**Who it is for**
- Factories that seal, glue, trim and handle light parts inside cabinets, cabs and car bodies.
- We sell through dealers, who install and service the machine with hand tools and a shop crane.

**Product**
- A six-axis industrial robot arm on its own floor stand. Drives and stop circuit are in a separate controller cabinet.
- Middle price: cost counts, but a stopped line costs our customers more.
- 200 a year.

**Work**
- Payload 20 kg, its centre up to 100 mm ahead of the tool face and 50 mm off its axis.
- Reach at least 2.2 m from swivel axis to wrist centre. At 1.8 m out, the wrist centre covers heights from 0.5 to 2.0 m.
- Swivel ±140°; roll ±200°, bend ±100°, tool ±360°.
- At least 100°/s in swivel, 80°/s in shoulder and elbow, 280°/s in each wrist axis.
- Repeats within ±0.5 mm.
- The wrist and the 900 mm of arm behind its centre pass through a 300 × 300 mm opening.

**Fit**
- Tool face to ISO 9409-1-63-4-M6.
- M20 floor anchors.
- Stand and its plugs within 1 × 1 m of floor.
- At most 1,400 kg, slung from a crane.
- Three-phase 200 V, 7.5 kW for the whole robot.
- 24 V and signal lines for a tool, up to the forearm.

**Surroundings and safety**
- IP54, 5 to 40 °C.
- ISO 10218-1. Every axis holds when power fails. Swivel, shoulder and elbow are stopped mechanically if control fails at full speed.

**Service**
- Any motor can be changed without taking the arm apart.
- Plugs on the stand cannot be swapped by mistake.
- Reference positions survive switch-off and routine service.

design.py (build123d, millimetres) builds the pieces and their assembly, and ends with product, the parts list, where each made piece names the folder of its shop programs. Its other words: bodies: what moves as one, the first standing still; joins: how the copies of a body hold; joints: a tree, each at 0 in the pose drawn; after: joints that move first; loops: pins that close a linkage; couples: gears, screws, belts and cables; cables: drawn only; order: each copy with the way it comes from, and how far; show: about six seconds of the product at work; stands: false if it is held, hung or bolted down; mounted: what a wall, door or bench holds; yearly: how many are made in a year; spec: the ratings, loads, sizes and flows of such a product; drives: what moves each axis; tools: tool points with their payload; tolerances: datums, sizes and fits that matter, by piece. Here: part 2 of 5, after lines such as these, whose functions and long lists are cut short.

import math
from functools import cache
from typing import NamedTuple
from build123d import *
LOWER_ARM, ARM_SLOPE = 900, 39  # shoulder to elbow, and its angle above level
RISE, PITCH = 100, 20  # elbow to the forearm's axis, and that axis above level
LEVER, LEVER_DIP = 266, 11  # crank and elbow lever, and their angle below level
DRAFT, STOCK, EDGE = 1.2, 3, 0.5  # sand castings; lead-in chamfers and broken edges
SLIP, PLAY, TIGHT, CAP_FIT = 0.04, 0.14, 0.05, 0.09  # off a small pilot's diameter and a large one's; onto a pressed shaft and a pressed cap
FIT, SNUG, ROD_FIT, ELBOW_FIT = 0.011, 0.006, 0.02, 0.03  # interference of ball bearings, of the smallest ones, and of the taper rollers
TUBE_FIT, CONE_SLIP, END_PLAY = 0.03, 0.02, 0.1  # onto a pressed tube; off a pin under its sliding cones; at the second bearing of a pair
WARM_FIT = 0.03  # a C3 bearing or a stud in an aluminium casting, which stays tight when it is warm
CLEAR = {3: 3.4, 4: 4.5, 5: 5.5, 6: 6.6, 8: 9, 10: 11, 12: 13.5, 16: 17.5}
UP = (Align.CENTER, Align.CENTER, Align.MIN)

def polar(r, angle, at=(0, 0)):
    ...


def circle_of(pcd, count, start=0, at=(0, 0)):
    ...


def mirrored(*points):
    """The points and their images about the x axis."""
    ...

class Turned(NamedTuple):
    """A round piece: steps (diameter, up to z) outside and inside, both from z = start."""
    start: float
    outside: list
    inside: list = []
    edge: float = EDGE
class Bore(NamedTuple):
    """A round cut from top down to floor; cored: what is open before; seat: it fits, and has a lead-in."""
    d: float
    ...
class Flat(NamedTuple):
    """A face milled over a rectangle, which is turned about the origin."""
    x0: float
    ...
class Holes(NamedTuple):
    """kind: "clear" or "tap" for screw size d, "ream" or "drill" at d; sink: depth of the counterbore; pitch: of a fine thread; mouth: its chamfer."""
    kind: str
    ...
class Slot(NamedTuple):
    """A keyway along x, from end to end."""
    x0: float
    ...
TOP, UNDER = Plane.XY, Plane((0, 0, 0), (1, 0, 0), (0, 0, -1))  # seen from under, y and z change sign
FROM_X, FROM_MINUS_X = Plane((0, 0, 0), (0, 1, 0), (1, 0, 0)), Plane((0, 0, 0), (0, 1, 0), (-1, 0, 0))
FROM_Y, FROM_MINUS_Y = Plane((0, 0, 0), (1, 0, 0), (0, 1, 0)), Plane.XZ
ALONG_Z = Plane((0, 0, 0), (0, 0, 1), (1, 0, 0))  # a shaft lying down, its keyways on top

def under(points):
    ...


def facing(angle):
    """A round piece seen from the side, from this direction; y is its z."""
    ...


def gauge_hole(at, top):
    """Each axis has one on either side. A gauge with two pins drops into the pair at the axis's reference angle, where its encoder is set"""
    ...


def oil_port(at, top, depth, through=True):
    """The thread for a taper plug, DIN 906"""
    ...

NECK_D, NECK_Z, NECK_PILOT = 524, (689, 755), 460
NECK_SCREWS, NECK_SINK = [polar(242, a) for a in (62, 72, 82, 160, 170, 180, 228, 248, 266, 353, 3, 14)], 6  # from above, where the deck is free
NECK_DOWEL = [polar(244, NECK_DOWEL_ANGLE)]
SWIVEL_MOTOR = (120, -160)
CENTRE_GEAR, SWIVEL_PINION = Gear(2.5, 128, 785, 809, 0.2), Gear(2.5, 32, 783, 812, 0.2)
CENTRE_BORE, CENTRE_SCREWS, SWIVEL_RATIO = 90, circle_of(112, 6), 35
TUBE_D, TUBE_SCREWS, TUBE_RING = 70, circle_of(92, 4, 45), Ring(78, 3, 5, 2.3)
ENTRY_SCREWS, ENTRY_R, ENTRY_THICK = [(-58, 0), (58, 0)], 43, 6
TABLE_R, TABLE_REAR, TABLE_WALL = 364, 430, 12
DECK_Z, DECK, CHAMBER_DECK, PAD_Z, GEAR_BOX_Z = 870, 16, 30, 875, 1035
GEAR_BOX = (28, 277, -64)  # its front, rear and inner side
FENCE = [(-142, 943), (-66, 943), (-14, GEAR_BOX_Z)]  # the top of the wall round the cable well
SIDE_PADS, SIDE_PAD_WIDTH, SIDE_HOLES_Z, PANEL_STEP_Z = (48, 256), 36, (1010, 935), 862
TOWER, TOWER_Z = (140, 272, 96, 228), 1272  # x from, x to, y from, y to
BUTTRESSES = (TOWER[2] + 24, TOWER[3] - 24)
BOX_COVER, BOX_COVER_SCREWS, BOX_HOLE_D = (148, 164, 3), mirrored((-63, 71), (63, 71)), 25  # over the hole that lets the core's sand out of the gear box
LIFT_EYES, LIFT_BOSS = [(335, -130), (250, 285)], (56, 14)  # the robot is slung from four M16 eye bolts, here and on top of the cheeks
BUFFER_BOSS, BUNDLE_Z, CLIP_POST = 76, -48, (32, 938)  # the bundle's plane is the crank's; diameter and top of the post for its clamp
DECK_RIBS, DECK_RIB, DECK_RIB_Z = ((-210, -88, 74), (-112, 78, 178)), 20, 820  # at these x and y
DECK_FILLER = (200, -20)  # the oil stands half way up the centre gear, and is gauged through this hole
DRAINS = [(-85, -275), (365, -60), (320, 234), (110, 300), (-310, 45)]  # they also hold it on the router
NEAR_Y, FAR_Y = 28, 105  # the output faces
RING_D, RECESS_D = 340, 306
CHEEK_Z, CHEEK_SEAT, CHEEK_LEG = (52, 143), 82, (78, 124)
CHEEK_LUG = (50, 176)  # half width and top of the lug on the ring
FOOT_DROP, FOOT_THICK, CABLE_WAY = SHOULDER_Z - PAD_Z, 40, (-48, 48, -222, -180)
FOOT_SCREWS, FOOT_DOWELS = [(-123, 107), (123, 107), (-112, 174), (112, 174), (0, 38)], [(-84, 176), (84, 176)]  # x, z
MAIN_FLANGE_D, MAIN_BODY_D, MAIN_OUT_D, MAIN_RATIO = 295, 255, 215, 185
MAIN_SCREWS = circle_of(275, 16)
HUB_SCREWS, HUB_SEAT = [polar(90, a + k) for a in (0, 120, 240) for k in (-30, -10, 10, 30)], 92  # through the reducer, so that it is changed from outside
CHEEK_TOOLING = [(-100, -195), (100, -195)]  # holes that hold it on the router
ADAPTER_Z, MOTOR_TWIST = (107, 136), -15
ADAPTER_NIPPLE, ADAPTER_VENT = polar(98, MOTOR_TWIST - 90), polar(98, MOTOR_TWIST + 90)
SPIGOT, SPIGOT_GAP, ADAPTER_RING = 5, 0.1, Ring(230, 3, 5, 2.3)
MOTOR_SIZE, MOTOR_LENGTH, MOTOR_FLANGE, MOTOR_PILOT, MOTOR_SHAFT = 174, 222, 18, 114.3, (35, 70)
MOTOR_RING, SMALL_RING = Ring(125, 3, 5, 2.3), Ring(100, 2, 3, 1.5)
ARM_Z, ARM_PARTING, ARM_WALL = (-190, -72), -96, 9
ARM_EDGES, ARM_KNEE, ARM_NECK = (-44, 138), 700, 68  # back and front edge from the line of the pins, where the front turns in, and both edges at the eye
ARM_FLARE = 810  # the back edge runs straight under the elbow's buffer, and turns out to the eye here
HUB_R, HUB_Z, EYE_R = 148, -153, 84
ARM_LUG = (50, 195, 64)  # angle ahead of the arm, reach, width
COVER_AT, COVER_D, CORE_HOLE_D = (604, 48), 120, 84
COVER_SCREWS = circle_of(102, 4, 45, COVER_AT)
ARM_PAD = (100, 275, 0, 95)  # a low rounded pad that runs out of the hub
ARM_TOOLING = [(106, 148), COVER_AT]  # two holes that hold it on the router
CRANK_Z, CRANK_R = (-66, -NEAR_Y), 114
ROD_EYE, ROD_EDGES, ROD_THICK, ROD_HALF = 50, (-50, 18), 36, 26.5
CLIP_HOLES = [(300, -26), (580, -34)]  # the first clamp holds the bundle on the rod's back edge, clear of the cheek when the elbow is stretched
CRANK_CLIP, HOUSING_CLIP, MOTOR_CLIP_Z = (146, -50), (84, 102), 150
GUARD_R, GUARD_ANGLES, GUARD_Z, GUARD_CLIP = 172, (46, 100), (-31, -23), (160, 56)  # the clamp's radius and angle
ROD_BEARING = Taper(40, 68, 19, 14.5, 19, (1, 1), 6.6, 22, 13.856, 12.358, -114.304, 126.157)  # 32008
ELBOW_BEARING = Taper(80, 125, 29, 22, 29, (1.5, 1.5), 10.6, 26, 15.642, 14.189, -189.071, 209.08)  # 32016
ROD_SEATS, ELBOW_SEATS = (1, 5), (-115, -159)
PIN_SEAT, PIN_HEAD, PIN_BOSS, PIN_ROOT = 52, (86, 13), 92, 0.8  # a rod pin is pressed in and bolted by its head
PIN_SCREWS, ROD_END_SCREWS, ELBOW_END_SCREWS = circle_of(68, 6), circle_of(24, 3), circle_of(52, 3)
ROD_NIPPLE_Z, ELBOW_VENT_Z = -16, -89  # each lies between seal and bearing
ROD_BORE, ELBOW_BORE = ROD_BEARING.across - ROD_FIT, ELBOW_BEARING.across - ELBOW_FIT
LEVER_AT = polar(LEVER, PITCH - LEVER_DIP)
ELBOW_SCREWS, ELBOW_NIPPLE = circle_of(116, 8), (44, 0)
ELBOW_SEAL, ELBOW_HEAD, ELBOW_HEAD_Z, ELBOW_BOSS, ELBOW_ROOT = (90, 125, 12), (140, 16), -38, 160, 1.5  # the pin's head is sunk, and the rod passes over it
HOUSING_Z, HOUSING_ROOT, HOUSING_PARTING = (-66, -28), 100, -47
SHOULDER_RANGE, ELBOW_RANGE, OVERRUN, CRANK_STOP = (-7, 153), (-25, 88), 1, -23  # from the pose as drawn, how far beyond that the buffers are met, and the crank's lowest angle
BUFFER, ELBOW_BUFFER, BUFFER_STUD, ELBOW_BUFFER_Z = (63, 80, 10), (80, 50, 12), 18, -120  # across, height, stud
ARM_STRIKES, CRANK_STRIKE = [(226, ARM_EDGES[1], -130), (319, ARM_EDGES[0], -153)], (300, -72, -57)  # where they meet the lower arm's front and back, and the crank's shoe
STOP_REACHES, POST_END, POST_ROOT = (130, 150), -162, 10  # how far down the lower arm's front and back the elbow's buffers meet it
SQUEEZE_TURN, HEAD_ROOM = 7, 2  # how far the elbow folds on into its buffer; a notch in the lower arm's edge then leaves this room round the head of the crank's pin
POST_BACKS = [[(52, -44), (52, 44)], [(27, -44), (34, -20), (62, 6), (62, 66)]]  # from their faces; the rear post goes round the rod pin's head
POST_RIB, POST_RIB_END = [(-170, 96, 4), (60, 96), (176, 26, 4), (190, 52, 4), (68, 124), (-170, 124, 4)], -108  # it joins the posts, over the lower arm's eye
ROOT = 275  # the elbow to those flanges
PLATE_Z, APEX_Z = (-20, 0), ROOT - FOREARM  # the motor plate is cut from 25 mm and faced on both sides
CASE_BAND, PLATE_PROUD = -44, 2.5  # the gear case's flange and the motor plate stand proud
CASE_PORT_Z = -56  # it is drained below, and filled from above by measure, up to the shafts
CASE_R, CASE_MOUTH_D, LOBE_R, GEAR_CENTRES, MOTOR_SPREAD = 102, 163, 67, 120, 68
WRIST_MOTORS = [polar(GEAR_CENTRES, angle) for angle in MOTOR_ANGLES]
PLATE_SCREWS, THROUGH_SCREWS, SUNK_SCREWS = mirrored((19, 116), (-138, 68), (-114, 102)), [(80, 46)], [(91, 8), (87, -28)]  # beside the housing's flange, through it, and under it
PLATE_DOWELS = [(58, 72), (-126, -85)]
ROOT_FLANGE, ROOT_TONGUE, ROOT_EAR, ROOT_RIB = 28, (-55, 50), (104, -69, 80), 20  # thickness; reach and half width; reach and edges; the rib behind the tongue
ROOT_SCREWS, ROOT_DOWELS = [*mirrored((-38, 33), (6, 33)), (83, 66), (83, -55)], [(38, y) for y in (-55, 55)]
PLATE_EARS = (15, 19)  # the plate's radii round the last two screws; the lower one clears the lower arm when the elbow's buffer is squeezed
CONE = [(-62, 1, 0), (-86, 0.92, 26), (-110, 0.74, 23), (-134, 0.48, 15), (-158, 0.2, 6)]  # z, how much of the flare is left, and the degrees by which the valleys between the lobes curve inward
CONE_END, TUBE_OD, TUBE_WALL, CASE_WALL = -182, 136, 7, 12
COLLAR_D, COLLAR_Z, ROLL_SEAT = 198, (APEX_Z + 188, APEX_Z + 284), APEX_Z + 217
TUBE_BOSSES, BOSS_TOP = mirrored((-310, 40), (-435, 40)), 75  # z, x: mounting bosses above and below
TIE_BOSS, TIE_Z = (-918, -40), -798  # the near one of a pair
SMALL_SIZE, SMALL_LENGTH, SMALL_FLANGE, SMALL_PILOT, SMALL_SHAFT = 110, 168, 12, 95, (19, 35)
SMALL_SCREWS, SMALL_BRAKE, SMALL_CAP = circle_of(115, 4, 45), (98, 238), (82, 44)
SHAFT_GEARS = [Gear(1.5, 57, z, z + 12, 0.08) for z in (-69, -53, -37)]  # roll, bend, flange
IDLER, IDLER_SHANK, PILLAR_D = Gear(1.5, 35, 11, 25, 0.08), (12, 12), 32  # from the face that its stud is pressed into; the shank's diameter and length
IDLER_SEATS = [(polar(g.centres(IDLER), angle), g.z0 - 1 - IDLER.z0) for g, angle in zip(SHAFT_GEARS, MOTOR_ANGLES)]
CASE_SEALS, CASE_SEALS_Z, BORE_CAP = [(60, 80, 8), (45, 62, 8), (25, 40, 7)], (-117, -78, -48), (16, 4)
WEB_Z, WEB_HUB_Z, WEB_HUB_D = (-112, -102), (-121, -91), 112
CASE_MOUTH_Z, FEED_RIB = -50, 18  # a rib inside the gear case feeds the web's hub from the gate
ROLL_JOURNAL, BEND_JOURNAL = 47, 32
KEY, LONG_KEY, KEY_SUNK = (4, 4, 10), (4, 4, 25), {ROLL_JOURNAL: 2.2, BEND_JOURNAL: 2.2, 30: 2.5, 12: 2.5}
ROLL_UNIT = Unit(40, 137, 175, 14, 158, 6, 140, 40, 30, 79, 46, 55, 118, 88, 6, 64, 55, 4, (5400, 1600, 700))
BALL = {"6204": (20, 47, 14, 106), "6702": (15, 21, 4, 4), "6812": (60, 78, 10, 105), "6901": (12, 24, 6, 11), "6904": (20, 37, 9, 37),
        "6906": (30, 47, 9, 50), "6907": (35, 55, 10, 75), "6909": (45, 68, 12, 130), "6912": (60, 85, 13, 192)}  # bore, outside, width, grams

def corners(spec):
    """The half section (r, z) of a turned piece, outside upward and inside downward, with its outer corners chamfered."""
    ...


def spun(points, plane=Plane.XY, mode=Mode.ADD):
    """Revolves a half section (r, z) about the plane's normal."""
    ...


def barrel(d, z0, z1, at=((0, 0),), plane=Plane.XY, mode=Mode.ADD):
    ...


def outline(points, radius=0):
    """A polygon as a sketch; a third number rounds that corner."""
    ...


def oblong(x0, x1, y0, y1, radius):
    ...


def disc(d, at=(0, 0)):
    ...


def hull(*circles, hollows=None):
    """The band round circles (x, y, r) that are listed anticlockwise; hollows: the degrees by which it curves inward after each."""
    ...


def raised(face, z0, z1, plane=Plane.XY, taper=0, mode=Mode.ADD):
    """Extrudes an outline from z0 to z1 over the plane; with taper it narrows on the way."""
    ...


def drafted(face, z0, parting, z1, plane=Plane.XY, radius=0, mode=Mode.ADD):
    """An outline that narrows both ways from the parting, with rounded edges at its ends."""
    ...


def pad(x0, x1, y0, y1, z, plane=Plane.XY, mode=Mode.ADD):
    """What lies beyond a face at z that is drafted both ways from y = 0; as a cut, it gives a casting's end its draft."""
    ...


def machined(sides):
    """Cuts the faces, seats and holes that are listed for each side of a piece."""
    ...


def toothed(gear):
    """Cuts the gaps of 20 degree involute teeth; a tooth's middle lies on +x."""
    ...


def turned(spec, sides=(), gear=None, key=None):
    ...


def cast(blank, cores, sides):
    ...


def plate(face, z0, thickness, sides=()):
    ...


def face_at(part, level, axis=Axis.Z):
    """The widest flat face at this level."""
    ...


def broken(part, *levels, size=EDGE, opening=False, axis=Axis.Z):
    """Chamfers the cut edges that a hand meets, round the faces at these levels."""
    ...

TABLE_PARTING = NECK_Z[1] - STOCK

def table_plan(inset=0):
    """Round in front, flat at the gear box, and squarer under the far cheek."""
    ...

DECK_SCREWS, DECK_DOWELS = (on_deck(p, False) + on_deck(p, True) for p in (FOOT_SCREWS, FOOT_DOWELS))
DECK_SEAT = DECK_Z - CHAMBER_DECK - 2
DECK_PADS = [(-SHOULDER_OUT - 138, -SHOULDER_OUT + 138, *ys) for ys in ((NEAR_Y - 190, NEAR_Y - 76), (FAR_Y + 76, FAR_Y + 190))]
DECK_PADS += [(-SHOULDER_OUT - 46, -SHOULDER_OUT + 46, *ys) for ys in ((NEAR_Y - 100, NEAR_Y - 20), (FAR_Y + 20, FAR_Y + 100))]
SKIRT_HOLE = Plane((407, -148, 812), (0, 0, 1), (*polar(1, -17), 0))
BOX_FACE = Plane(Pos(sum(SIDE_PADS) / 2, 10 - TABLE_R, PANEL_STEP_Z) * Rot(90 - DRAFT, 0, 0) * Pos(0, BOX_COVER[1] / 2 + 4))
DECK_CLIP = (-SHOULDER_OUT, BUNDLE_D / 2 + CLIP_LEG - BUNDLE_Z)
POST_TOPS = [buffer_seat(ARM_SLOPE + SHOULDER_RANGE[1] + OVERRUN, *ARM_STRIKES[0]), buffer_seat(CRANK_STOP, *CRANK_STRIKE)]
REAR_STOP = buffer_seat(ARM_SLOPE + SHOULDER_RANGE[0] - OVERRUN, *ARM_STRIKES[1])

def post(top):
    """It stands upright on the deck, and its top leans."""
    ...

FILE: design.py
@cache
def turntable_blank():
    front, rear, inner = GEAR_BOX
    x0, x1, y0, y1 = TOWER
    with BuildPart() as upper:  # gear box and the wall of the cable well
        raised(table_plan(), TABLE_PARTING, GEAR_BOX_Z + STOCK, taper=DRAFT)
        raised(outline([(FENCE[0][0] - 3, 800), *((x, z + STOCK * (z == GEAR_BOX_Z), 8 * (z < GEAR_BOX_Z)) for x, z in FENCE), (rear - 3, GEAR_BOX_Z + STOCK), (rear + 2, 800)]),
               0, 400, Plane.XZ, mode=Mode.INTERSECT)
        raised(outline([(-400, 100), (-400, -190), (front - 4, -190, 12), (front - 4, inner + 4, 14), (500, inner + 4), (500, 100)]), 790, 1100, taper=-DRAFT, mode=Mode.SUBTRACT)
        raised(outline([(-122, -150), (-122, -316, 12), (-55, -335, 100), (front - 5, -338, 12), (front - 5, -150)]), DECK_Z - 2, 1100, taper=-DRAFT, mode=Mode.SUBTRACT)
    with BuildPart() as notch:  # the rear buffer stands between the tower's side walls
        raised(oblong(x0 - 20, x1 + 20, y0 + 21, y1 - 34, 0), TOWER_Z - 160, TOWER_Z + 10, taper=-DRAFT)
        split(bisect_by=REAR_STOP)
    with BuildPart() as blank:
        raised(table_plan(), TABLE_PARTING, DECK_Z, taper=DRAFT)
        fillet(blank.edges().group_by(Axis.Z)[-1], 9)
        add(upper.part)
        raised(oblong(SIDE_PADS[0] + 25, SIDE_PADS[1] - 25, -400, -TABLE_R + 10, 5), PANEL_STEP_Z, 1100, taper=-DRAFT, mode=Mode.SUBTRACT)
        for x in SIDE_PADS:  # pads for the user's equipment
            raised(oblong(x - SIDE_PAD_WIDTH / 2 - 3, x + SIDE_PAD_WIDTH / 2 + 3, -TABLE_R - 8, -TABLE_R + 22, 9), TABLE_PARTING, GEAR_BOX_Z - 4, taper=DRAFT)
        drafted(oblong(x0, x1 + 4, y0, y1, 24), DECK_Z - 6, DECK_Z - 6, TOWER_Z, radius=5)
        raised(outline([(x0 - 10, TOWER_Z - 46.5), (x0 + 100, TOWER_Z + 17), (x0 - 10, TOWER_Z + 17)]), -y0 + 9, -y1 - 9, Plane.XZ, mode=Mode.SUBTRACT)
        add(notch.part, mode=Mode.SUBTRACT)
        for y in BUTTRESSES:
            with BuildSketch(Plane.XY.offset(DECK_Z - 6)):
                add(oblong(x1 - 20, x1 + 122 - (y - y0) / 3, y - 13, y + 13, 6))
            with BuildSketch(Plane.XY.offset(TOWER_Z - 125)):
                add(oblong(x1 - 20, x1 - 1, y - 7, y + 7, 6))
            loft()
        for u0, u1, v0, v1 in DECK_PADS:  # their edges slope into the deck
            raised(oblong(u0 - 6, u1 + 6, v0 - 6, v1 + 6, 20), DECK_Z - 1, PAD_Z + STOCK, taper=45)
        for eye in LIFT_EYES:
            drafted(disc(LIFT_BOSS[0], eye), DECK_Z - 4, DECK_Z - 4, DECK_Z + LIFT_BOSS[1], radius=4)
        add([post(top) for top in POST_TOPS])
        raised(disc(CLIP_POST[0], DECK_CLIP), DECK_Z - 4, CLIP_POST[1], taper=3)
    return blank.part


@cache
def turntable_core():
    """The gear chamber, the rooms round it, and the insides of gear box and tower, on one print."""
    front, rear, inner = GEAR_BOX
    x0, x1, y0, y1 = TOWER
    roof, wall = DECK_Z - DECK, TABLE_WALL
    mx, my = SWIVEL_MOTOR
    with BuildPart() as box:  # beside the pinion shaft's tunnel, and shut off from the oil
        raised(outline([(front + 16, -TABLE_R + 32), (rear - 20, -TABLE_R + 32), (rear - 20, inner - 16), (mx + 68, inner - 16), (mx + 68, my - 68), (front + 16, my - 68)], 20), roof - 1, GEAR_BOX_Z - 26, taper=DRAFT)
        barrel(NECK_D + 6, roof - 1, DECK_Z, mode=Mode.SUBTRACT)
    with BuildPart() as tower:
        raised(oblong(x0 + wall, x1 + 4 - wall, y0 + wall, y1 - wall, 14), roof - 1, TOWER_Z - 70, taper=DRAFT)
        split(bisect_by=REAR_STOP.offset(-30), keep=Keep.BOTTOM)
        barrel(NECK_D + 6, roof - 1, DECK_Z, mode=Mode.SUBTRACT)
    with BuildPart() as ribs:
        for turn, places in zip((0, 90), DECK_RIBS):
            for place in places:
                raised(Rot(0, 0, turn) * oblong(place - DECK_RIB / 2, place + DECK_RIB / 2, -NECK_D / 2, NECK_D / 2, 0), DECK_RIB_Z, roof, taper=-DRAFT)
        barrel(NECK_D - 12, DECK_RIB_Z, roof, mode=Mode.INTERSECT)
    with BuildPart() as core:
        drafted(table_plan(wall), TABLE_PARTING - 40, TABLE_PARTING, roof)
        spun([(NECK_PILOT / 2 - STOCK, TABLE_PARTING), (NECK_D / 2 + 1, TABLE_PARTING), (NECK_D / 2 + 3, roof), (NECK_D / 2 - 12, roof), (NECK_D / 2 - 13, 790), (NECK_PILOT / 2 - STOCK, 782)], mode=Mode.SUBTRACT)
        for angle in (0, 24, 42, 82, 116, 158, 185, 232):  # ribs
            with Locations(Rot(0, 0, angle) * Pos(NECK_D / 2 + 120, 0, TABLE_PARTING + 8)):
                Box(250, DECK, roof - TABLE_PARTING, align=UP, mode=Mode.SUBTRACT)
        barrel(NECK_D - 12, DECK_Z - CHAMBER_DECK, roof, mode=Mode.SUBTRACT)
        add(ribs.part, mode=Mode.SUBTRACT)
        barrel(110, DECK_SEAT - 2, roof, mode=Mode.SUBTRACT)
        barrel(40, DECK_SEAT - 2, roof, DECK_SCREWS, mode=Mode.SUBTRACT)
        barrel(30, roof - 12, roof, DECK_DOWELS, mode=Mode.SUBTRACT)
        barrel(28, TABLE_PARTING + 10, roof, NECK_SCREWS, mode=Mode.SUBTRACT)
        barrel(104, 781, GEAR_BOX_Z - 20, [SWIVEL_MOTOR])
        raised(disc(MOTOR_PILOT - 2 * STOCK, SWIVEL_MOTOR), GEAR_BOX_Z - 30, GEAR_BOX_Z + 30, taper=DRAFT)
        add([box.part, tower.part])
        raised(disc(TUBE_D + 8), DECK_SEAT - 4, DECK_Z + 25, taper=DRAFT)
    return core.part


SEAL_Z = DECK_SEAT
DRAIN_CUTS = [(TOP, [Holes("drill", 9, DRAINS, DECK_Z, DECK + 1, through=True, mouth=0.3)])]
TURNTABLE_CUTS = [
    (UNDER, [Flat(-390, -390, 455, 400, -TABLE_PARTING + 1, -NECK_Z[1]), Bore(NECK_PILOT, -NECK_Z[1], -784, NECK_PILOT - 2 * STOCK - 2, seat=True),
             Bore(114, -SEAL_Z + 7, -SEAL_Z, 70), Bore(90, -SEAL_Z, -SEAL_Z - 10, 74, seat=True),
             Holes("ream", 10, under(NECK_DOWEL), -NECK_Z[1], 11),
             Holes("clear", 16, under(DECK_SCREWS), 2 - DECK_SEAT, PAD_Z + STOCK + 2 - DECK_SEAT, 2, True)]),
    (TOP, [Flat(-30, -390, 300, -45, GEAR_BOX_Z + STOCK + 1, GEAR_BOX_Z), Bore(MOTOR_PILOT, GEAR_BOX_Z, GEAR_BOX_Z - 27, 104, SWIVEL_MOTOR, True),
           MOTOR_RING.groove(GEAR_BOX_Z, SWIVEL_MOTOR),
           *(Flat(x0 - 10, y0 - 10, x1 + 10, y1 + 10, PAD_Z + STOCK + 1, PAD_Z) for x0, x1, y0, y1 in DECK_PADS),
           Holes("tap", 12, circle_of(200, 4, 45, SWIVEL_MOTOR), GEAR_BOX_Z, 19), oil_port(DECK_FILLER, DECK_Z, CHAMBER_DECK), Holes("ream", 12, DECK_DOWELS, PAD_Z, 16),
           Holes("tap", 6, [DECK_CLIP], CLIP_POST[1], 14), Holes("tap", 5, ENTRY_SCREWS, DECK_Z, 8), Holes("tap", 16, LIFT_EYES, DECK_Z + LIFT_BOSS[1], DECK + LIFT_BOSS[1], through=True, mouth=EDGE),
           Holes("clear", 12, NECK_SCREWS, DECK_Z, DECK_Z - NECK_Z[1], NECK_SINK, True, mouth=EDGE)]),
    (BOX_FACE, [Holes("tap", 5, BOX_COVER_SCREWS, 0, 9), Holes("drill", BOX_HOLE_D, [(0, 0)], 0, 24, through=True)]),
    (FROM_MINUS_Y, [Holes("tap", 10, [(x, z) for x in SIDE_PADS], TABLE_R + proud, 17, mouth=1) for z, proud in zip(SIDE_HOLES_Z, (3, 4.5))]),
    *((top, [Holes("tap", BUFFER[2], [(0, 0)], 0, 21)]) for top in (*POST_TOPS, REAR_STOP)), (SKIRT_HOLE, [Holes("drill", 25, [(0, 0)], 0.5, 18, through=True, mouth=1)])]


def make_turntable():
    table = cast(turntable_blank(), turntable_core(), DRAIN_CUTS + TURNTABLE_CUTS)
    return broken(broken(table, NECK_Z[1], opening=True), GEAR_BOX_Z)


def box_cover_flat():
    w, h, _ = BOX_COVER
    return (oblong(-w / 2, w / 2, -h / 2, h / 2, 5) - [disc(CLEAR[5], p) for p in BOX_COVER_SCREWS]).face()


def make_box_cover():
    return plate(box_cover_flat(), 0, BOX_COVER[2])


def centre_gear_flat():
    return (disc(CENTRE_GEAR.tip) - [disc(CENTRE_BORE - 4), *(disc(50, p) for p in circle_of(214, 6, 30))]).face()


CENTRE_GEAR_CUTS = [(TOP, [Bore(CENTRE_BORE, CENTRE_GEAR.z1, CENTRE_GEAR.z0 - 1, CENTRE_BORE - 4, seat=True), Holes("clear", 8, CENTRE_SCREWS, CENTRE_GEAR.z1, CENTRE_GEAR.z1 - CENTRE_GEAR.z0, through=True)])]


def make_centre_gear():
    with BuildPart() as gear:
        raised(centre_gear_flat(), CENTRE_GEAR.z0, CENTRE_GEAR.z1)
        machined(CENTRE_GEAR_CUTS)
        toothed(CENTRE_GEAR)
    return gear.part


PINION_FOOT, MOTOR_END = NECK_Z[1] - 10, GEAR_BOX_Z - MOTOR_SHAFT[1]
# Its foot slides in the bearing, so that the motor lifts out with it.
PINION_SHAFT = Turned(PINION_FOOT + 0.5, [(20 - SNUG, NECK_Z[1] + 4), (26, 780), (30 + TIGHT, SWIVEL_PINION.z1), (55, MOTOR_END + 40)], [(0, MOTOR_END - 10), (MOTOR_SHAFT[0], MOTOR_END + 40)])
PINION_KEY, PINION_KEY_Z = (8, 7, 25), 797
PINION_SHAFT_CUTS = [(ALONG_Z, [Slot(PINION_KEY_Z - 12.5, PINION_KEY_Z + 12.5, 8, 15, 11), Holes("tap", 6, [(MOTOR_END + 20, 0)], 27.5, 11, through=True)])]
PINION_SHAFT_KEYWAY = (10, 20.8, MOTOR_END - 2, MOTOR_END + 40)
SWIVEL_PINION_BLANK = Turned(SWIVEL_PINION.z0, [(SWIVEL_PINION.tip, SWIVEL_PINION.z1)], [(30, SWIVEL_PINION.z1)])
SWIVEL_PINION_KEYWAY = (8, 18.3, SWIVEL_PINION.z0, SWIVEL_PINION.z1)


def make_pinion_shaft():
    return turned(PINION_SHAFT, PINION_SHAFT_CUTS, key=PINION_SHAFT_KEYWAY)


def make_swivel_pinion():
    return turned(SWIVEL_PINION_BLANK, gear=SWIVEL_PINION, key=SWIVEL_PINION_KEYWAY)


# ================================================================ shoulder
@cache
def cheek_blank():
    r, sole, parting = RING_D / 2, -FOOT_DROP - STOCK - 1, CHEEK_SEAT
    with BuildPart() as blank:
        drafted(outline([(-r + 2, sole + 12, 6), (r - 2, sole + 12, 6), (r - 2, 0), (-r + 2, 0)]), CHEEK_LEG[0], parting, CHEEK_LEG[1])
        with BuildSketch(Plane.XZ):
            add(outline([(0, CHEEK_Z[0]), (r - 0.8, CHEEK_Z[0], 6), (r + 0.5, parting), (r - 1, CHEEK_Z[1], 6), (0, CHEEK_Z[1])]))
        revolve(axis=Axis.Z)
        drafted(oblong(-CHEEK_LUG[0], CHEEK_LUG[0], r - 14, CHEEK_LUG[1], 3), CHEEK_Z[0] + 1, parting, CHEEK_Z[1] - 8)
        drafted(oblong(-141, 141, sole, -FOOT_DROP + FOOT_THICK, 5), 72, parting, 194)
        drafted(oblong(-50, 50, sole + 0.5, -FOOT_DROP + FOOT_THICK - 1, 5), 18, parting, parting)
        for end in CHEEK_LEG:
            raised(oblong(*CABLE_WAY, 18), end, parting, taper=2, mode=Mode.SUBTRACT)
        for side in (1, -1):  # ribs
            with BuildSketch(Plane.XY.offset(CHEEK_LEG[1] - 2)):
                add(oblong(side * 149 - 13, side * 149 + 13, sole + 13, -76, 5))
            with BuildSketch(Plane.XY.offset(190)):
                add(oblong(side * 148 - 10, side * 148 + 10, sole + 15, sole + 34, 5))
            loft()
        with BuildSketch(Plane.XZ):
            add(outline([(0, CHEEK_Z[0]), (MAIN_BODY_D / 2 - STOCK, CHEEK_Z[0]), (MAIN_BODY_D / 2 - STOCK - 1, parting), (MAIN_BODY_D / 2 - STOCK, parting + STOCK),
                         (RECESS_D / 2 - 1.5, parting + STOCK), (RECESS_D / 2, CHEEK_Z[1] - 3), (RECESS_D / 2 + 3, CHEEK_Z[1]), (0, CHEEK_Z[1])]))
        revolve(axis=Axis.Z, mode=Mode.SUBTRACT)
    return blank.part


def on_lug(x, z):
    """A place on the drafted top of the cheek's lug."""
    return Plane(Pos(x, CHEEK_LUG[1], CHEEK_SEAT) * Rot(math.copysign(DRAFT, z - CHEEK_SEAT), 0, 0) * Pos(0, 0, z - CHEEK_SEAT) * Rot(-90, 0, 0))


CHEEK_CUTS = [
    (TOP, [Bore(RECESS_D - 8, CHEEK_SEAT + STOCK + 1, CHEEK_SEAT, 226), Bore(MAIN_BODY_D, CHEEK_SEAT, CHEEK_Z[0] - 1, 230, seat=True), Holes("tap", 10, MAIN_SCREWS, CHEEK_SEAT, 22),
           Holes("drill", 9, CHEEK_TOOLING, CHEEK_LEG[1], CHEEK_LEG[1] - CHEEK_LEG[0], through=True)]),
    (FROM_MINUS_Y, [Flat(-165, -5, 165, 215, FOOT_DROP + STOCK + 2, FOOT_DROP), Holes("ream", 12, FOOT_DOWELS, FOOT_DROP, 15), Holes("tap", 16, FOOT_SCREWS, FOOT_DROP, 27)]),
    (on_lug(28, 69), [Holes("tap", 16, [(0, 0)], 0, 30)]), (on_lug(0, 115), [gauge_hole((0, 0), 0)])]


def make_cheek():
    return cast(cheek_blank(), None, CHEEK_CUTS)


ADAPTER_FLOOR = ADAPTER_Z[0] + SPIGOT + SPIGOT_GAP


@cache
def motor_adapter_blank():
    inner, outer = ADAPTER_Z[0] - STOCK, ADAPTER_Z[1] + STOCK
    with BuildPart() as blank:
        drafted(disc(MAIN_FLANGE_D), inner, ADAPTER_Z[1], outer)
        for end in (inner, outer):
            raised(disc(MOTOR_PILOT - 2 * STOCK - 2), ADAPTER_Z[1], end, taper=-2, mode=Mode.SUBTRACT)
        raised(disc(MAIN_BODY_D - 2 * STOCK), inner, ADAPTER_FLOOR - STOCK, taper=5, mode=Mode.SUBTRACT)
    return blank.part


ADAPTER_CUTS = [
    (UNDER, [Bore(MAIN_FLANGE_D + 6, -ADAPTER_Z[0] + STOCK + 1, -ADAPTER_Z[0], 240), Bore(MAIN_BODY_D, -ADAPTER_Z[0], -ADAPTER_FLOOR, 100, seat=True), ADAPTER_RING.groove(-ADAPTER_FLOOR, gap=SPIGOT_GAP)]),
    (TOP, [Bore(MAIN_FLANGE_D + 6, ADAPTER_Z[1] + STOCK + 1, ADAPTER_Z[1], 100), Bore(MOTOR_PILOT, ADAPTER_Z[1], ADAPTER_FLOOR - 1, 100, seat=True), MOTOR_RING.groove(ADAPTER_Z[1]),
           Holes("clear", 10, MAIN_SCREWS, ADAPTER_Z[1], 29, through=True), Holes("tap", 12, circle_of(200, 4, 45 + MOTOR_TWIST), ADAPTER_Z[1], 15),
           Holes("tap", 6, [ADAPTER_NIPPLE], ADAPTER_Z[1], 24, through=True), Holes("tap", 8, [ADAPTER_VENT], ADAPTER_Z[1], 24, through=True)])]


def make_motor_adapter():
    return cast(motor_adapter_blank(), None, ADAPTER_CUTS)


# ================================================================ lower arm, crank, rod and elbow
def arm_side(inset=0):
    back, front = ARM_EDGES[0] + inset, ARM_EDGES[1] - inset
    if inset:  # the walls are doubled where the buffers strike
        return outline([(165, back - 8, 15), (260, back + 10), (370, back + 10), (420, back), (650, back), (700, back + 12), (806, back + 10, 15),
                        (806, 76, 15), (ARM_KNEE, front - 12), (650, front), (320, front), (275, front - 10), (165, front - 10, 15)], 100)
    return outline([(20, -HUB_R + 10), (230, back, 200), (ARM_FLARE, back, 200), (LOWER_ARM, -ARM_NECK), (LOWER_ARM, ARM_NECK), (ARM_KNEE, front, 110), (20, front)])


@cache
def lower_arm_blank():
    far, near = ARM_Z
    angle, reach, width = ARM_LUG
    folded_pin = polar(LEVER, SQUEEZE_TURN + OVERRUN - ELBOW_RANGE[0] - ARM_SLOPE - LEVER_DIP)
    with BuildPart() as blank:
        drafted(arm_side(), far, ARM_PARTING, near, radius=12)
        spun([(0, far - 1), (RING_D / 2 + 110, far - 1), (RING_D / 2 + 8, HUB_Z + 1), (0, HUB_Z + 1)], mode=Mode.SUBTRACT)  # room for the far cheek
        raised(outline([(0, near - 9), (150, near - 9), (288, near), (288, near + 1), (0, near + 1)]), -200, 200, Plane.XZ, mode=Mode.SUBTRACT)
        raised(disc(PIN_HEAD[0] + 2 * HEAD_ROOM, folded_pin), CRANK_Z[0] - PIN_HEAD[1] - HEAD_ROOM, near + 1, taper=-DRAFT, mode=Mode.SUBTRACT)  # room for the crank's pin
        drafted(disc(2 * HUB_R), HUB_Z, ARM_PARTING, near + 2, radius=5)
        drafted(oblong(*ARM_PAD, 36), near - 12, near - 12, near + 1, radius=2)
        drafted(disc(2 * EYE_R, (LOWER_ARM, 0)), far - STOCK, ARM_PARTING, near + STOCK)
        drafted(Rot(0, 0, angle) * oblong(100, reach, -width / 2, width / 2, 10), -128, ARM_PARTING, near - 4, radius=4)
        raised(disc(MAIN_BODY_D + 12), HUB_Z, -FAR_Y - 4 - STOCK, taper=DRAFT, mode=Mode.SUBTRACT)
    return blank.part


@cache
def lower_arm_cores():
    far, near = ARM_Z
    with BuildPart() as room:
        drafted(arm_side(ARM_WALL), far + ARM_WALL, ARM_PARTING, near - ARM_WALL, radius=6)
        spun([(0, far), (RING_D / 2 + 133, far), (RING_D / 2 + 12, HUB_Z + ARM_WALL + 1), (0, HUB_Z + ARM_WALL + 1)], mode=Mode.SUBTRACT)
        raised(outline([(0, near - 18), (150, near - 18), (288, near - ARM_WALL), (288, near), (0, near)]), -200, 200, Plane.XZ, mode=Mode.SUBTRACT)
        barrel(COVER_D + 14, near - 20, near, [COVER_AT], mode=Mode.SUBTRACT)
        raised(disc(CORE_HOLE_D, COVER_AT), ARM_PARTING, near + 30, taper=DRAFT)
        for x in (330, 720):  # core holes in the far side
            raised(disc(60, (x, 40)), far + 20, far - 30, taper=DRAFT)
    with BuildPart() as eye:
        drafted(disc(ELBOW_BEARING[1] - 10, (LOWER_ARM, 0)), far - 30, ARM_PARTING, near + 30)
    return [room.part, eye.part]


ELBOW_AT = (LOWER_ARM, 0)
LOWER_ARM_CUTS = [
    (UNDER, [Bore(MAIN_BODY_D + 8, FAR_Y + 5 + STOCK, FAR_Y + 4), Bore(MAIN_OUT_D, FAR_Y + 4, FAR_Y, seat=True), Holes("tap", 12, HUB_SCREWS, FAR_Y, 21),
             Bore(2 * EYE_R + 6, -ARM_Z[0] + STOCK + 1, -ARM_Z[0], 104, ELBOW_AT), Bore(ELBOW_BORE, -ARM_Z[0], -ELBOW_SEATS[1], 108, ELBOW_AT, True)]),
    (TOP, [Bore(2 * EYE_R + 6, ARM_Z[1] + STOCK + 1, ARM_Z[1], 104, ELBOW_AT), Bore(ELBOW_BORE, ARM_Z[1], ELBOW_SEATS[0], 108, ELBOW_AT, True),
           Bore(COVER_D + 2, ARM_Z[1], ARM_Z[1] - 6, 76, COVER_AT, True), Holes("tap", 5, COVER_SCREWS, ARM_Z[1] - 6, 9)]),
    (FROM_X, [Holes("tap", 8, [(0, ELBOW_VENT_Z)], LOWER_ARM + EYE_R, 11), Holes("drill", 5, [(0, ELBOW_VENT_Z)], LOWER_ARM + EYE_R, 23, through=True)]),
    (facing(ARM_LUG[0]), [gauge_hole((0, -110), ARM_LUG[1])])]
ARM_TOOLING_CUTS = [(TOP, [Holes("drill", 9, ARM_TOOLING[:1], ARM_Z[1] - 4, 53, through=True)]), (UNDER, [Holes("drill", 9, under(ARM_TOOLING[1:]), -ARM_Z[0], ARM_WALL + 1, through=True)])]


def make_lower_arm():
    return cast(lower_arm_blank(), lower_arm_cores(), ARM_TOOLING_CUTS + LOWER_ARM_CUTS)


def arm_cover_flat():
    return (disc(COVER_D) - [disc(CLEAR[5], (x - COVER_AT[0], y - COVER_AT[1])) for x, y in COVER_SCREWS]).face()


def make_arm_cover():
    return plate(arm_cover_flat(), 0, 3)


@cache
def crank_blank():
    """Its leading edge is hollowed where the bundle crosses it, and a shoe as wide as the buffer lies beside the pin."""
    (far, near), (parting, face), (x, y, z), shoe = CRANK_Z, GUARD_Z, CRANK_STRIKE, BUFFER[0] / 2 + 3
    side = outline([(20, -108), (x - shoe, y + 2, 60), (x + shoe + 2, y + 2, 8), (LEVER + 56, 52, 46), (LEVER - 30, 52, 60), (175, 12, 60), (125, 8, 40), (20, 90)], 8)
    with BuildSketch() as guard:
        Circle(GUARD_R)
        add(outline([(0, 0), *(polar(2 * GUARD_R, angle) for angle in GUARD_ANGLES)]), mode=Mode.INTERSECT)
        fillet(guard.vertices(), 14)
    with BuildPart() as blank:
        drafted(side, far + 3, parting, face, radius=5)
        drafted(guard.sketch.face(), parting, parting, face - 0.5, radius=3)
        drafted(disc(2 * CRANK_R), far - STOCK, parting, near + 4 + STOCK)
        drafted(disc(PIN_BOSS, (LEVER, 0)), far - STOCK, parting, parting)
        drafted(oblong(x - shoe, x + shoe, y - 0.5, -PIN_BOSS / 2 - 4, 5), z - shoe, parting, near, radius=2)
    return blank.part


def pin_seat(at):
    """The bore and threads for a rod pin, seen from under."""
    x, y = at[0], -at[1]
    return [Bore(PIN_SEAT, -CRANK_Z[0], -CRANK_Z[1] - STOCK - 1, at=(x, y), seat=True), Holes("tap", 8, [(x + u, y + v) for u, v in PIN_SCREWS], -CRANK_Z[0], 18)]


CRANK_CUTS = [
    (TOP, [Bore(2 * CRANK_R + 6, CRANK_Z[1] + 5 + STOCK, CRANK_Z[1] + 4), Bore(MAIN_OUT_D, CRANK_Z[1] + 4, CRANK_Z[1], seat=True),
           Bore(2 * ROD_EYE + 20, GUARD_Z[1] + 1, CRANK_Z[1], at=(LEVER, 0)),
           Holes("tap", 12, HUB_SCREWS, CRANK_Z[1], 21), Holes("tap", 6, [CRANK_CLIP], GUARD_Z[1], 14), Holes("tap", 6, [polar(*GUARD_CLIP)], GUARD_Z[1], 8, through=True)]),
    (UNDER, [Bore(2 * CRANK_R + 6, -CRANK_Z[0] + STOCK + 1, -CRANK_Z[0]), Bore(PIN_BOSS + 6, -CRANK_Z[0] + STOCK + 1, -CRANK_Z[0], at=(LEVER, 0)), *pin_seat((LEVER, 0))]),
    (FROM_Y, [gauge_hole((LEVER, 47), 52)])]


def make_crank():
    return cast(crank_blank(), None, CRANK_CUTS)


@cache
def push_rod_blank():
    low, high = ROD_EDGES
    head = [(LOWER_ARM - 190, low + 6, 12), (LOWER_ARM - 125, -74, 60), (LOWER_ARM + 8, -ROD_EYE + 4, 12), (LOWER_ARM, ROD_EYE - 4, 12), (LOWER_ARM - 105, 54, 50), (LOWER_ARM - 190, high - 6, 12)]
    with BuildPart() as blank:
        drafted(oblong(0, LOWER_ARM - 60, low, high, 16), -ROD_THICK / 2, 0, ROD_THICK / 2, radius=11)
        drafted(outline(head), -ROD_HALF + 3, 0, ROD_HALF - 3, radius=8)
        for x in (0, LOWER_ARM):
            drafted(disc(2 * ROD_EYE + 3, (x, 0)), -ROD_HALF - STOCK, 0, ROD_HALF + STOCK)
            for end in (-ROD_HALF - STOCK, ROD_HALF + STOCK):
                raised(disc(ROD_BEARING[1] - 9, (x, 0)), end, 0, taper=2, mode=Mode.SUBTRACT)
    return blank.part


ROD_EYES = [[c for x in (0, LOWER_ARM) for c in (Bore(2 * ROD_EYE + 6, ROD_HALF + STOCK + 1, ROD_HALF, 44, (x, 0)), Bore(ROD_BORE, ROD_HALF, floor, 61, (x, 0), True))]
            for floor in (-ROD_SEATS[0], ROD_SEATS[1])]
ROD_FACE_R = ROD_EYE + 0.9  # what the draft leaves of an eye at its faces
ROD_NIPPLES, ROD_RIM = [(x, -ROD_NIPPLE_Z) for x in (0, LOWER_ARM)], ROD_EYE + 1.3
PUSH_ROD_CUTS = [(UNDER, ROD_EYES[0]), (TOP, ROD_EYES[1]), (TOP, [Holes("drill", 5, CLIP_HOLES, ROD_THICK / 2, ROD_THICK, through=True)]), (TOP, [Holes("tap", 6, CLIP_HOLES, ROD_THICK / 2, 14)]),
                 (FROM_Y, [Holes("tap", 6, ROD_NIPPLES, ROD_RIM, 7), Holes("drill", 4, ROD_NIPPLES, ROD_RIM, 18, through=True)])]


def make_push_rod():
    with BuildPart() as rod:
        add(cast(push_rod_blank(), None, PUSH_ROD_CUTS))
        for eye in (Plane(Pos(x, 0) * side.location) for x in (0, LOWER_ARM) for side in (TOP, UNDER)):  # the rims are chamfered
            spun([(ROD_FACE_R - EDGE, ROD_HALF), (ROD_FACE_R + EDGE, ROD_HALF - 2 * EDGE), (ROD_FACE_R + EDGE, ROD_HALF)], eye, Mode.SUBTRACT)
    return rod.part


def cone_spacer(bearing, low, high):
    """The ring between two cones whose backs lie at low and high."""
    return Turned(low + bearing.cone, [(bearing.bore + 8, high - bearing.cone)], [(bearing.bore + 0.2, high - bearing.cone)], 0.3)


ROD_CONES = ROD_SEATS[0] - ROD_BEARING.width, ROD_SEATS[1] + ROD_BEARING.width
# The cones slide on the pin. The retainer clamps them and their spacer against its shoulder, and the spacer, ground to suit, sets the preload.
RETAINER_THICK, RETAINER_GAP = 8, 0.5
ROD_SEAL, ROD_CAP_TOP = (48, ROD_BEARING.across, 8), ROD_HALF + 18
# With the arm folded the rod carries 24 kN at the drive's rated torque and 59 kN at its peak: 80 and 200 MPa at the journal's root.
ROD_PIN = Turned(CRANK_Z[0] - PIN_HEAD[1], [(PIN_HEAD[0], CRANK_Z[0]), (PIN_SEAT + TIGHT, CRANK_Z[1]), (ROD_SEAL[0], ROD_CONES[0]), (ROD_BEARING.bore - CONE_SLIP, ROD_CONES[1] - RETAINER_GAP)])

ROD_PIN_CUTS = [(TOP, [Holes("tap", 6, ROD_END_SCREWS, ROD_CONES[1] - RETAINER_GAP, 14)]), (UNDER, [Holes("clear", 8, PIN_SCREWS, -ROD_PIN.start, PIN_HEAD[1], 8, True)])]
ROD_SPACER = cone_spacer(ROD_BEARING, *ROD_CONES)
ROD_RETAINER = Turned(0, [(50, RETAINER_THICK)])
ROD_RETAINER_CUTS = [(TOP, [Holes("clear", 6, ROD_END_SCREWS, RETAINER_THICK, RETAINER_THICK, through=True)])]
ROD_CAP = Turned(ROD_HALF - 4, [(ROD_BORE + CAP_FIT, ROD_HALF), (76, ROD_CAP_TOP)], [(60, ROD_CAP_TOP - 5), (0, ROD_CAP_TOP)], 1)
ROD_CAP_CUTS = [(TOP, [Holes("tap", 8, [(0, 0)], ROD_CAP_TOP, 5, through=True)])]


def pivot_pin(spec, shoulder, radius, sides):
    with BuildPart() as pin:
        spun(corners(spec))
        fillet(pin.edges().filter_by(GeomType.CIRCLE).filter_by_position(Axis.Z, shoulder - 0.01, shoulder + 0.01).sort_by(SortBy.RADIUS)[0], radius)
        machined(sides)
    return pin.part


def make_rod_pin():
    return pivot_pin(ROD_PIN, ROD_CONES[0], PIN_ROOT, ROD_PIN_CUTS)


def make_rod_retainer():
    return turned(ROD_RETAINER, ROD_RETAINER_CUTS)


def make_rod_spacer():
    return turned(ROD_SPACER)


def make_rod_cap():
    return turned(ROD_CAP, ROD_CAP_CUTS)


def elbow_post(elbow, x, y, normal):
    """Where a post's face stands, if its buffer meets the lower arm's edge at (x, y) from the elbow; its x points away from the arm."""
    return Rot(0, 0, ARM_SLOPE + PITCH + elbow) * Pos(x, y) * Rot(0, 0, normal) * Pos(ELBOW_BUFFER[1], 0)


KNEE_SLOPE = (ARM_EDGES[1] - ARM_NECK) / (LOWER_ARM - ARM_KNEE)
ELBOW_POSTS = [elbow_post(ELBOW_RANGE[0] - OVERRUN, -STOP_REACHES[0], ARM_NECK + KNEE_SLOPE * STOP_REACHES[0], 90 - math.degrees(math.atan(KNEE_SLOPE))),
               elbow_post(ELBOW_RANGE[1] + OVERRUN, -STOP_REACHES[1], ARM_EDGES[0], -90)]
POST_LEAN = (HOUSING_PARTING - ELBOW_BUFFER_Z) * math.tan(math.radians(DRAFT))
ELBOW_BUFFER_SEATS = [Plane(place * Pos(0, 0, ELBOW_BUFFER_Z) * Rot(0, -90 - DRAFT, 0)) for place in ELBOW_POSTS]
FLANGE_BACK = ROOT_FLANGE - ROOT


def buffer_post(back):
    """A post on its foot, with a radius round its root."""
    (_, y0), (thick, y1), sole, rim = back[0], back[-1], HOUSING_Z[0] - 2, POST_ROOT + 2
    with BuildPart() as column:
        drafted(oblong(-rim, thick + rim, y0 - rim, y1 + rim, 16), sole, HOUSING_PARTING, HOUSING_Z[1] - 4)
        drafted(outline([(-POST_LEAN, y0), *back, (-POST_LEAN, y1)], 8), POST_END, HOUSING_PARTING, HOUSING_PARTING)
        foot = column.faces().filter_by(Axis.Z).sort_by_distance((0, 0, sole))[0]
        fillet(foot.inner_wires()[0].edges(), POST_ROOT)
    return column.part


@cache
def elbow_housing_blank():
    far, near = HOUSING_Z
    root, back, parting, (px, py) = -ROOT - STOCK - 1, FLANGE_BACK + STOCK + 1, HOUSING_PARTING, LEVER_AT
    low, high = RISE - HOUSING_ROOT, RISE + HOUSING_ROOT
    side = outline([(root - 30, low), (-130, low, 80), (-60, -50, 60), (30, -72, 60), (170, -20, 200), (px + 56, py - 56, 46), (px + 56, py + 56, 46), (100, 140, 200), (0, 190, 70), (-150, high, 200), (root - 30, high)])
    with BuildPart() as rib:
        raised(oblong(root, -20, RISE - ROOT_RIB / 2, RISE + ROOT_RIB / 2, 0), parting, -ROOT_TONGUE[0] - 4, taper=DRAFT)
        raised(outline([(back, -ROOT_TONGUE[0] - 2), (-20, near - 8), (-20, 80), (back, 80)]), 0, -2 * RISE, Plane.XZ, mode=Mode.SUBTRACT)
    with BuildPart() as blank:
        drafted(side, far + 1, parting, near - 1, radius=8)
        drafted(oblong(root - 36, root + 44, low - 3, high + 3, 10), far - 1, parting, -18, radius=4)
        drafted(oblong(root - 20, back, RISE - ROOT_TONGUE[1], RISE + ROOT_TONGUE[1], 4), parting, parting, -ROOT_TONGUE[0])
        drafted(oblong(root - 20, back, RISE + ROOT_EAR[1], RISE + ROOT_EAR[2], 4), -ROOT_EAR[0], parting, parting)
        add(rib.part)
        pad(-150, 150, -70, 110, -root, Plane((0, RISE, parting), (0, -1, 0), (-1, 0, 0)), Mode.SUBTRACT)
        add([place * buffer_post(shape) for place, shape in zip(ELBOW_POSTS, POST_BACKS)])
        drafted(outline(POST_RIB, 60), POST_RIB_END, parting, parting, radius=4)
        drafted(disc(ELBOW_BOSS), far - STOCK, parting, near + STOCK)
        drafted(disc(PIN_BOSS, LEVER_AT), far - STOCK, parting, near + STOCK)
        for face in (far - STOCK, near + STOCK):
            raised(disc(ELBOW_SEAL[0] - 2 * STOCK), face, parting, taper=2, mode=Mode.SUBTRACT)
    return blank.part


def screw_seat(y0, y1, top, floor):
    """A strip of the flange's back."""
    return Flat(-FLANGE_BACK - 26, -y1, -FLANGE_BACK, -y0, top, floor, 180)


HOUSING_END = Plane((0, RISE, 0), (0, 0, -1), (-1, 0, 0))
ELBOW_HOUSING_CUTS = [
    (UNDER, [Bore(ELBOW_BOSS + 6, -HOUSING_Z[0] + STOCK + 1, -HOUSING_Z[0], 76), Bore(PIN_BOSS + 6, -HOUSING_Z[0] + STOCK + 1, -HOUSING_Z[0], at=under([LEVER_AT])[0]), *pin_seat(LEVER_AT),
             *(screw_seat(-RISE - y1, -RISE - y0, ROOT_EAR[0] + 1, 70) for y0, y1 in ((ROOT_EAR[1] - 24, -35), (27, ROOT_EAR[2] + 24)))]),
    (TOP, [Bore(ELBOW_HEAD[0] + 2, HOUSING_Z[1] + STOCK + 1, ELBOW_HEAD_Z, 76), Bore(ELBOW_SEAL[0], ELBOW_HEAD_Z, HOUSING_Z[0] - 1, 80, seat=True),
           Bore(PIN_BOSS + 6, HOUSING_Z[1] + STOCK + 1, HOUSING_Z[1], at=LEVER_AT),
           *(screw_seat(RISE + y0, RISE + y1, 1 - ROOT_TONGUE[0], -17) for y0, y1 in ((-74, -12), (12, 74))),
           Holes("tap", 10, ELBOW_SCREWS, ELBOW_HEAD_Z, ELBOW_HEAD_Z - HOUSING_Z[0], through=True), Holes("tap", 6, [HOUSING_CLIP], HOUSING_Z[1] - 1, 14)]),
    (HOUSING_END, [Flat(-80, -130, 130, 130, ROOT + STOCK + 2, ROOT), Holes("clear", 12, under(ROOT_SCREWS), ROOT, ROOT_FLANGE, through=True),
                   Holes("clear", 10, under(THROUGH_SCREWS), ROOT, ROOT_FLANGE, through=True), Holes("ream", 10, ROOT_DOWELS, ROOT, 14)]),
    *((seat, [Holes("tap", ELBOW_BUFFER[2], [(0, 0)], 0, 21)]) for seat in ELBOW_BUFFER_SEATS)]


def make_elbow_housing():
    with BuildPart() as housing:
        add(broken(cast(elbow_housing_blank(), None, ELBOW_HOUSING_CUTS), -ROOT, axis=Axis.X))
        chamfer(face_at(housing.part, -ROOT_EAR[0]).edges().filter_by_position(Axis.X, FLANGE_BACK - 1, 0), EDGE)  # along the screws' seats
    return housing.part


ELBOW_CONES, ELBOW_RETAINER_THICK = (ELBOW_SEATS[0] + ELBOW_BEARING.width, ELBOW_SEATS[1] - ELBOW_BEARING.width), 12
# The rod's 24 and 59 kN bend the journal's root with 42 and 104 MPa, 100 and 250 in its ground radius; the near bearing takes 113 kN at most, half its static rating.
ELBOW_PIN_TOP = ELBOW_HEAD_Z + ELBOW_HEAD[1]
ELBOW_PIN = Turned(ELBOW_CONES[1] + RETAINER_GAP, [(ELBOW_BEARING.bore - CONE_SLIP, ELBOW_CONES[0]), (ELBOW_SEAL[0] - SLIP, ELBOW_HEAD_Z), (ELBOW_HEAD[0], ELBOW_PIN_TOP)], edge=1)
ELBOW_PIN_CUTS = [(TOP, [Holes("clear", 10, ELBOW_SCREWS, ELBOW_PIN_TOP, ELBOW_HEAD[1], 10, True, mouth=EDGE)]), (UNDER, [Holes("tap", 10, ELBOW_END_SCREWS, -ELBOW_PIN.start, 20)])]
ELBOW_SPACER = cone_spacer(ELBOW_BEARING, *ELBOW_CONES[::-1])
ELBOW_RETAINER = Turned(0, [(94, ELBOW_RETAINER_THICK)])
ELBOW_RETAINER_CUTS = [(TOP, [Holes("clear", 10, ELBOW_END_SCREWS, ELBOW_RETAINER_THICK, ELBOW_RETAINER_THICK, through=True)])]
ELBOW_CAP = Turned(-ARM_Z[0] - 6, [(ELBOW_BORE + CAP_FIT, -ARM_Z[0]), (135, -ARM_Z[0] + 28)], [(115, -ARM_Z[0] + 22), (0, -ARM_Z[0] + 28)], 1)
ELBOW_CAP_CUTS = [(TOP, [Holes("tap", 6, [ELBOW_NIPPLE], ELBOW_CAP.outside[-1][1], 6, through=True)])]


def make_elbow_pin():
    return pivot_pin(ELBOW_PIN, ELBOW_CONES[0], ELBOW_ROOT, ELBOW_PIN_CUTS)


def make_elbow_retainer():
    return turned(ELBOW_RETAINER, ELBOW_RETAINER_CUTS)


def make_elbow_spacer():
    return turned(ELBOW_SPACER)


def make_elbow_cap():
    return turned(ELBOW_CAP, ELBOW_CAP_CUTS)


# ================================================================ forearm
def case_section(flare=1, wall=0, valley=0):
    """The gear case round the centre gears and three pinions; as the flare fades it becomes the tube."""
    r = TUBE_OD / 2 - wall
    lobes = [(x * flare, y * flare, r + (LOBE_R - TUBE_OD / 2) * flare) for x, y in WRIST_MOTORS]
    return hull((0, 0, r + (CASE_R - TUBE_OD / 2) * flare), *lobes, hollows=[0, valley, valley, 0])


def motor_plate_flat():
    ears, lobes = [(x, y, r) for (x, y), r in zip(ROOT_SCREWS[:-3:-1], PLATE_EARS)], [(x, y, LOBE_R + PLATE_PROUD) for x, y in WRIST_MOTORS]
    return (hull(ears[0], (0, 0, CASE_R + PLATE_PROUD), ears[1], *lobes) - [disc(SMALL_PILOT - 4, p) for p in WRIST_MOTORS]).face()


WRIST_MOTOR_SCREWS = [(x + u, y + v) for x, y in WRIST_MOTORS for u, v in SMALL_SCREWS]
MOTOR_PLATE_CUTS = [
    (UNDER, [*(Bore(SMALL_PILOT, -PLATE_Z[0], -PLATE_Z[1] - 1, SMALL_PILOT - 4, p, True) for p in WRIST_MOTORS),
             Bore(BALL["6904"][1] + FIT, -PLATE_Z[0], -PLATE_Z[0] - 9.3, seat=True), Bore(30, -PLATE_Z[0] - 9.3, -PLATE_Z[0] - 12),  # H7: the floating bearing's ring slides in it
             Holes("tap", 12, under(ROOT_SCREWS), -PLATE_Z[0], 20, through=True), Holes("ream", 10, under(PLATE_DOWELS), -PLATE_Z[0], 11),
             Holes("clear", 10, under(PLATE_SCREWS + THROUGH_SCREWS), -PLATE_Z[0], 20, through=True), Holes("tap", 6, WRIST_MOTOR_SCREWS, -PLATE_Z[0], 20, through=True)]),
    (TOP, [*(SMALL_RING.groove(PLATE_Z[1], p) for p in WRIST_MOTORS), Holes("ream", 10, ROOT_DOWELS, PLATE_Z[1], 11), Holes("clear", 10, SUNK_SCREWS, PLATE_Z[1], 20, 10.5, True)])]


def make_motor_plate():
    return broken(plate(motor_plate_flat(), PLATE_Z[0], PLATE_Z[1] - PLATE_Z[0], MOTOR_PLATE_CUTS), *PLATE_Z)


def flared(rows, wall=0, mode=Mode.ADD):
    return loft([Pos(0, 0, z) * case_section(flare, wall, valley) for z, flare, valley in rows], mode=mode)


BOSS_SIDES = [(FROM_Y, [(x, -z) for z, x in TUBE_BOSSES + mirrored(TIE_BOSS)]), (FROM_MINUS_Y, [(x, z) for z, x in TUBE_BOSSES])]


@cache
def forearm_blank():
    r, rear = TUBE_OD / 2, PLATE_Z[0] + STOCK + 2.5
    with BuildPart() as blank:
        raised(case_section(1, -PLATE_PROUD), CASE_BAND - PLATE_PROUD, rear)
        chamfer(blank.edges().group_by(Axis.Z)[0], PLATE_PROUD - 0.5)
        raised(case_section(), CONE[0][0], CASE_BAND)
        flared([*CONE, (CONE_END, 0.02, 0)], 0)
        with BuildSketch(Plane.XZ):
            add(outline([(0, CONE_END + 30), (r + 4, CONE_END + 30), (r + 4, CONE_END - 2, 20), (r, CONE_END - 30, 60), (r, COLLAR_Z[1] + 2, 8), (COLLAR_D / 2, COLLAR_Z[1] - 1, 6),
                         (COLLAR_D / 2, ROLL_SEAT - 9), (0, ROLL_SEAT - 9)]))
        revolve(axis=Axis.Z)
        pad(-200, 120, -200, 200, rear, mode=Mode.SUBTRACT)
        pad(-110, 110, -110, 110, -ROLL_SEAT + STOCK + 2, UNDER, Mode.SUBTRACT)
        for plane, places in BOSS_SIDES:
            for place in places:
                raised(disc(30, place), 10, BOSS_TOP, plane, taper=3)
    return blank.part


@cache
def forearm_core():
    r, mouth = TUBE_OD / 2 - TUBE_WALL, CASE_MOUTH_D / 2 + 1
    with BuildPart() as core:
        flared([(z + 2, *rest) for z, *rest in [*CONE, (CONE_END, 0.02, 0)]], CASE_WALL)
        raised(case_section(1, CASE_WALL), CONE[0][0] + 2, CASE_MOUTH_Z)
        barrel(CASE_MOUTH_D, CASE_MOUTH_Z - 1, PLATE_Z[0] + 60)
        barrel(SMALL_PILOT + 7, CASE_MOUTH_Z - 1, PLATE_Z[0] + 8, WRIST_MOTORS)
        barrel(IDLER.tip + 16, CASE_MOUTH_Z - 1, PLATE_Z[0] + 8, [place for place, _ in IDLER_SEATS])
        barrel(400, *WEB_Z, mode=Mode.SUBTRACT)  # the web that carries the rear bearing and the idlers' pillars
        barrel(WEB_HUB_D, *WEB_HUB_Z, mode=Mode.SUBTRACT)
        raised(outline([(mouth, CASE_MOUTH_Z), (mouth - 3, WEB_HUB_Z[1], 6), (0, WEB_HUB_Z[1]), (0, WEB_HUB_Z[0]), (CASE_R, WEB_HUB_Z[0]), (CASE_R, CASE_MOUTH_Z)]),
               -FEED_RIB / 2, FEED_RIB / 2, Plane.XZ, mode=Mode.SUBTRACT)
        for place, z in IDLER_SEATS:
            raised(disc(PILLAR_D, place), z + STOCK, WEB_Z[1] - 1, taper=-2, mode=Mode.SUBTRACT)
        spun([(0, -80), (35, -80), (35, WEB_HUB_Z[0] - 2), (r, WEB_Z[0] - 60), (r, COLLAR_Z[1] - 12), (ROLL_UNIT.body / 2 - STOCK, COLLAR_Z[1] - 24),
              (ROLL_UNIT.body / 2 - STOCK, ROLL_SEAT - 70), (0, ROLL_SEAT - 70)])
    return core.part


def stud_hole(at, top):
    return Holes("ream", IDLER_SHANK[0], [at], top, IDLER_SHANK[1] + 0.5)


ROLL_BEARING_Z, WEB_BORE = -108, BALL["6912"][1] - WARM_FIT
CASE_PORTS = [Pos(WRIST_MOTORS[0][0], side * (WRIST_MOTORS[0][1] + LOBE_R), CASE_PORT_Z) * Rot(-90 * side, 0, 0) for side in (-1, 1)]
FOREARM_CUTS = [
    (TOP, [Flat(-215, -205, 130, 205, PLATE_Z[0] + STOCK + 3, PLATE_Z[0]), *(Bore(PILLAR_D + 6, z + STOCK + 1, z, at=place) for place, z in IDLER_SEATS),
           Bore(98, WEB_HUB_Z[1] + 1, ROLL_BEARING_Z + 14, 66), Bore(WEB_BORE, ROLL_BEARING_Z + 14, ROLL_BEARING_Z, 68, seat=True), Bore(CASE_SEALS[0][1], ROLL_BEARING_Z, CASE_SEALS_Z[0], 68),
           *(stud_hole(*seat) for seat in IDLER_SEATS),
           Holes("tap", 10, PLATE_SCREWS, PLATE_Z[0], 22),  # these lie over the oil room, and stay blind
           Holes("tap", 10, THROUGH_SCREWS + SUNK_SCREWS, PLATE_Z[0], 25), Holes("ream", 10, PLATE_DOWELS, PLATE_Z[0], 14)]),
    (UNDER, [Bore(COLLAR_D + 24, -ROLL_SEAT + STOCK + 3, -ROLL_SEAT, 126), Bore(ROLL_UNIT.body, -ROLL_SEAT, -ROLL_SEAT - ROLL_UNIT.depth - 2, 132, seat=True),
             Holes("tap", 6, circle_of(ROLL_UNIT.pcd, 12), -ROLL_SEAT, 16)]),
    *((plane, [Holes("tap", 8, places, BOSS_TOP, 11, mouth=EDGE)]) for plane, places in BOSS_SIDES),
    *((Plane(port), [oil_port((0, 0), 0, CASE_WALL + 1)]) for port in CASE_PORTS),
    (FROM_Y, [gauge_hole((0, -ROLL_SEAT - 30), COLLAR_D / 2)])]


def make_forearm():
    return broken(cast(forearm_blank(), forearm_core(), FOREARM_CUTS), PLATE_Z[0], ROLL_SEAT)


def keyed(d, play=0.3):
    """A hub's keyway on a shaft of this size: width and reach."""
    return KEY[0], d / 2 + KEY[1] - KEY_SUNK[d] + play


# A seal's land is a little smaller than the bearing's seat behind it, so that the ring passes over it without a scratch.
SEAL_LANDS = [shaft - SLIP for shaft, *_ in CASE_SEALS]
ROLL_GEAR = Turned(CASE_SEALS_Z[0] - 1, [(SEAL_LANDS[0], ROLL_BEARING_Z), (60 + FIT, ROLL_BEARING_Z + 13), (68, -86), (78, SHAFT_GEARS[0].z0), (SHAFT_GEARS[0].tip, SHAFT_GEARS[0].z1)],
                   [(ROLL_JOURNAL, CASE_SEALS_Z[1]), (CASE_SEALS[1][1], SHAFT_GEARS[0].z0), (68 - FIT, SHAFT_GEARS[0].z1)])
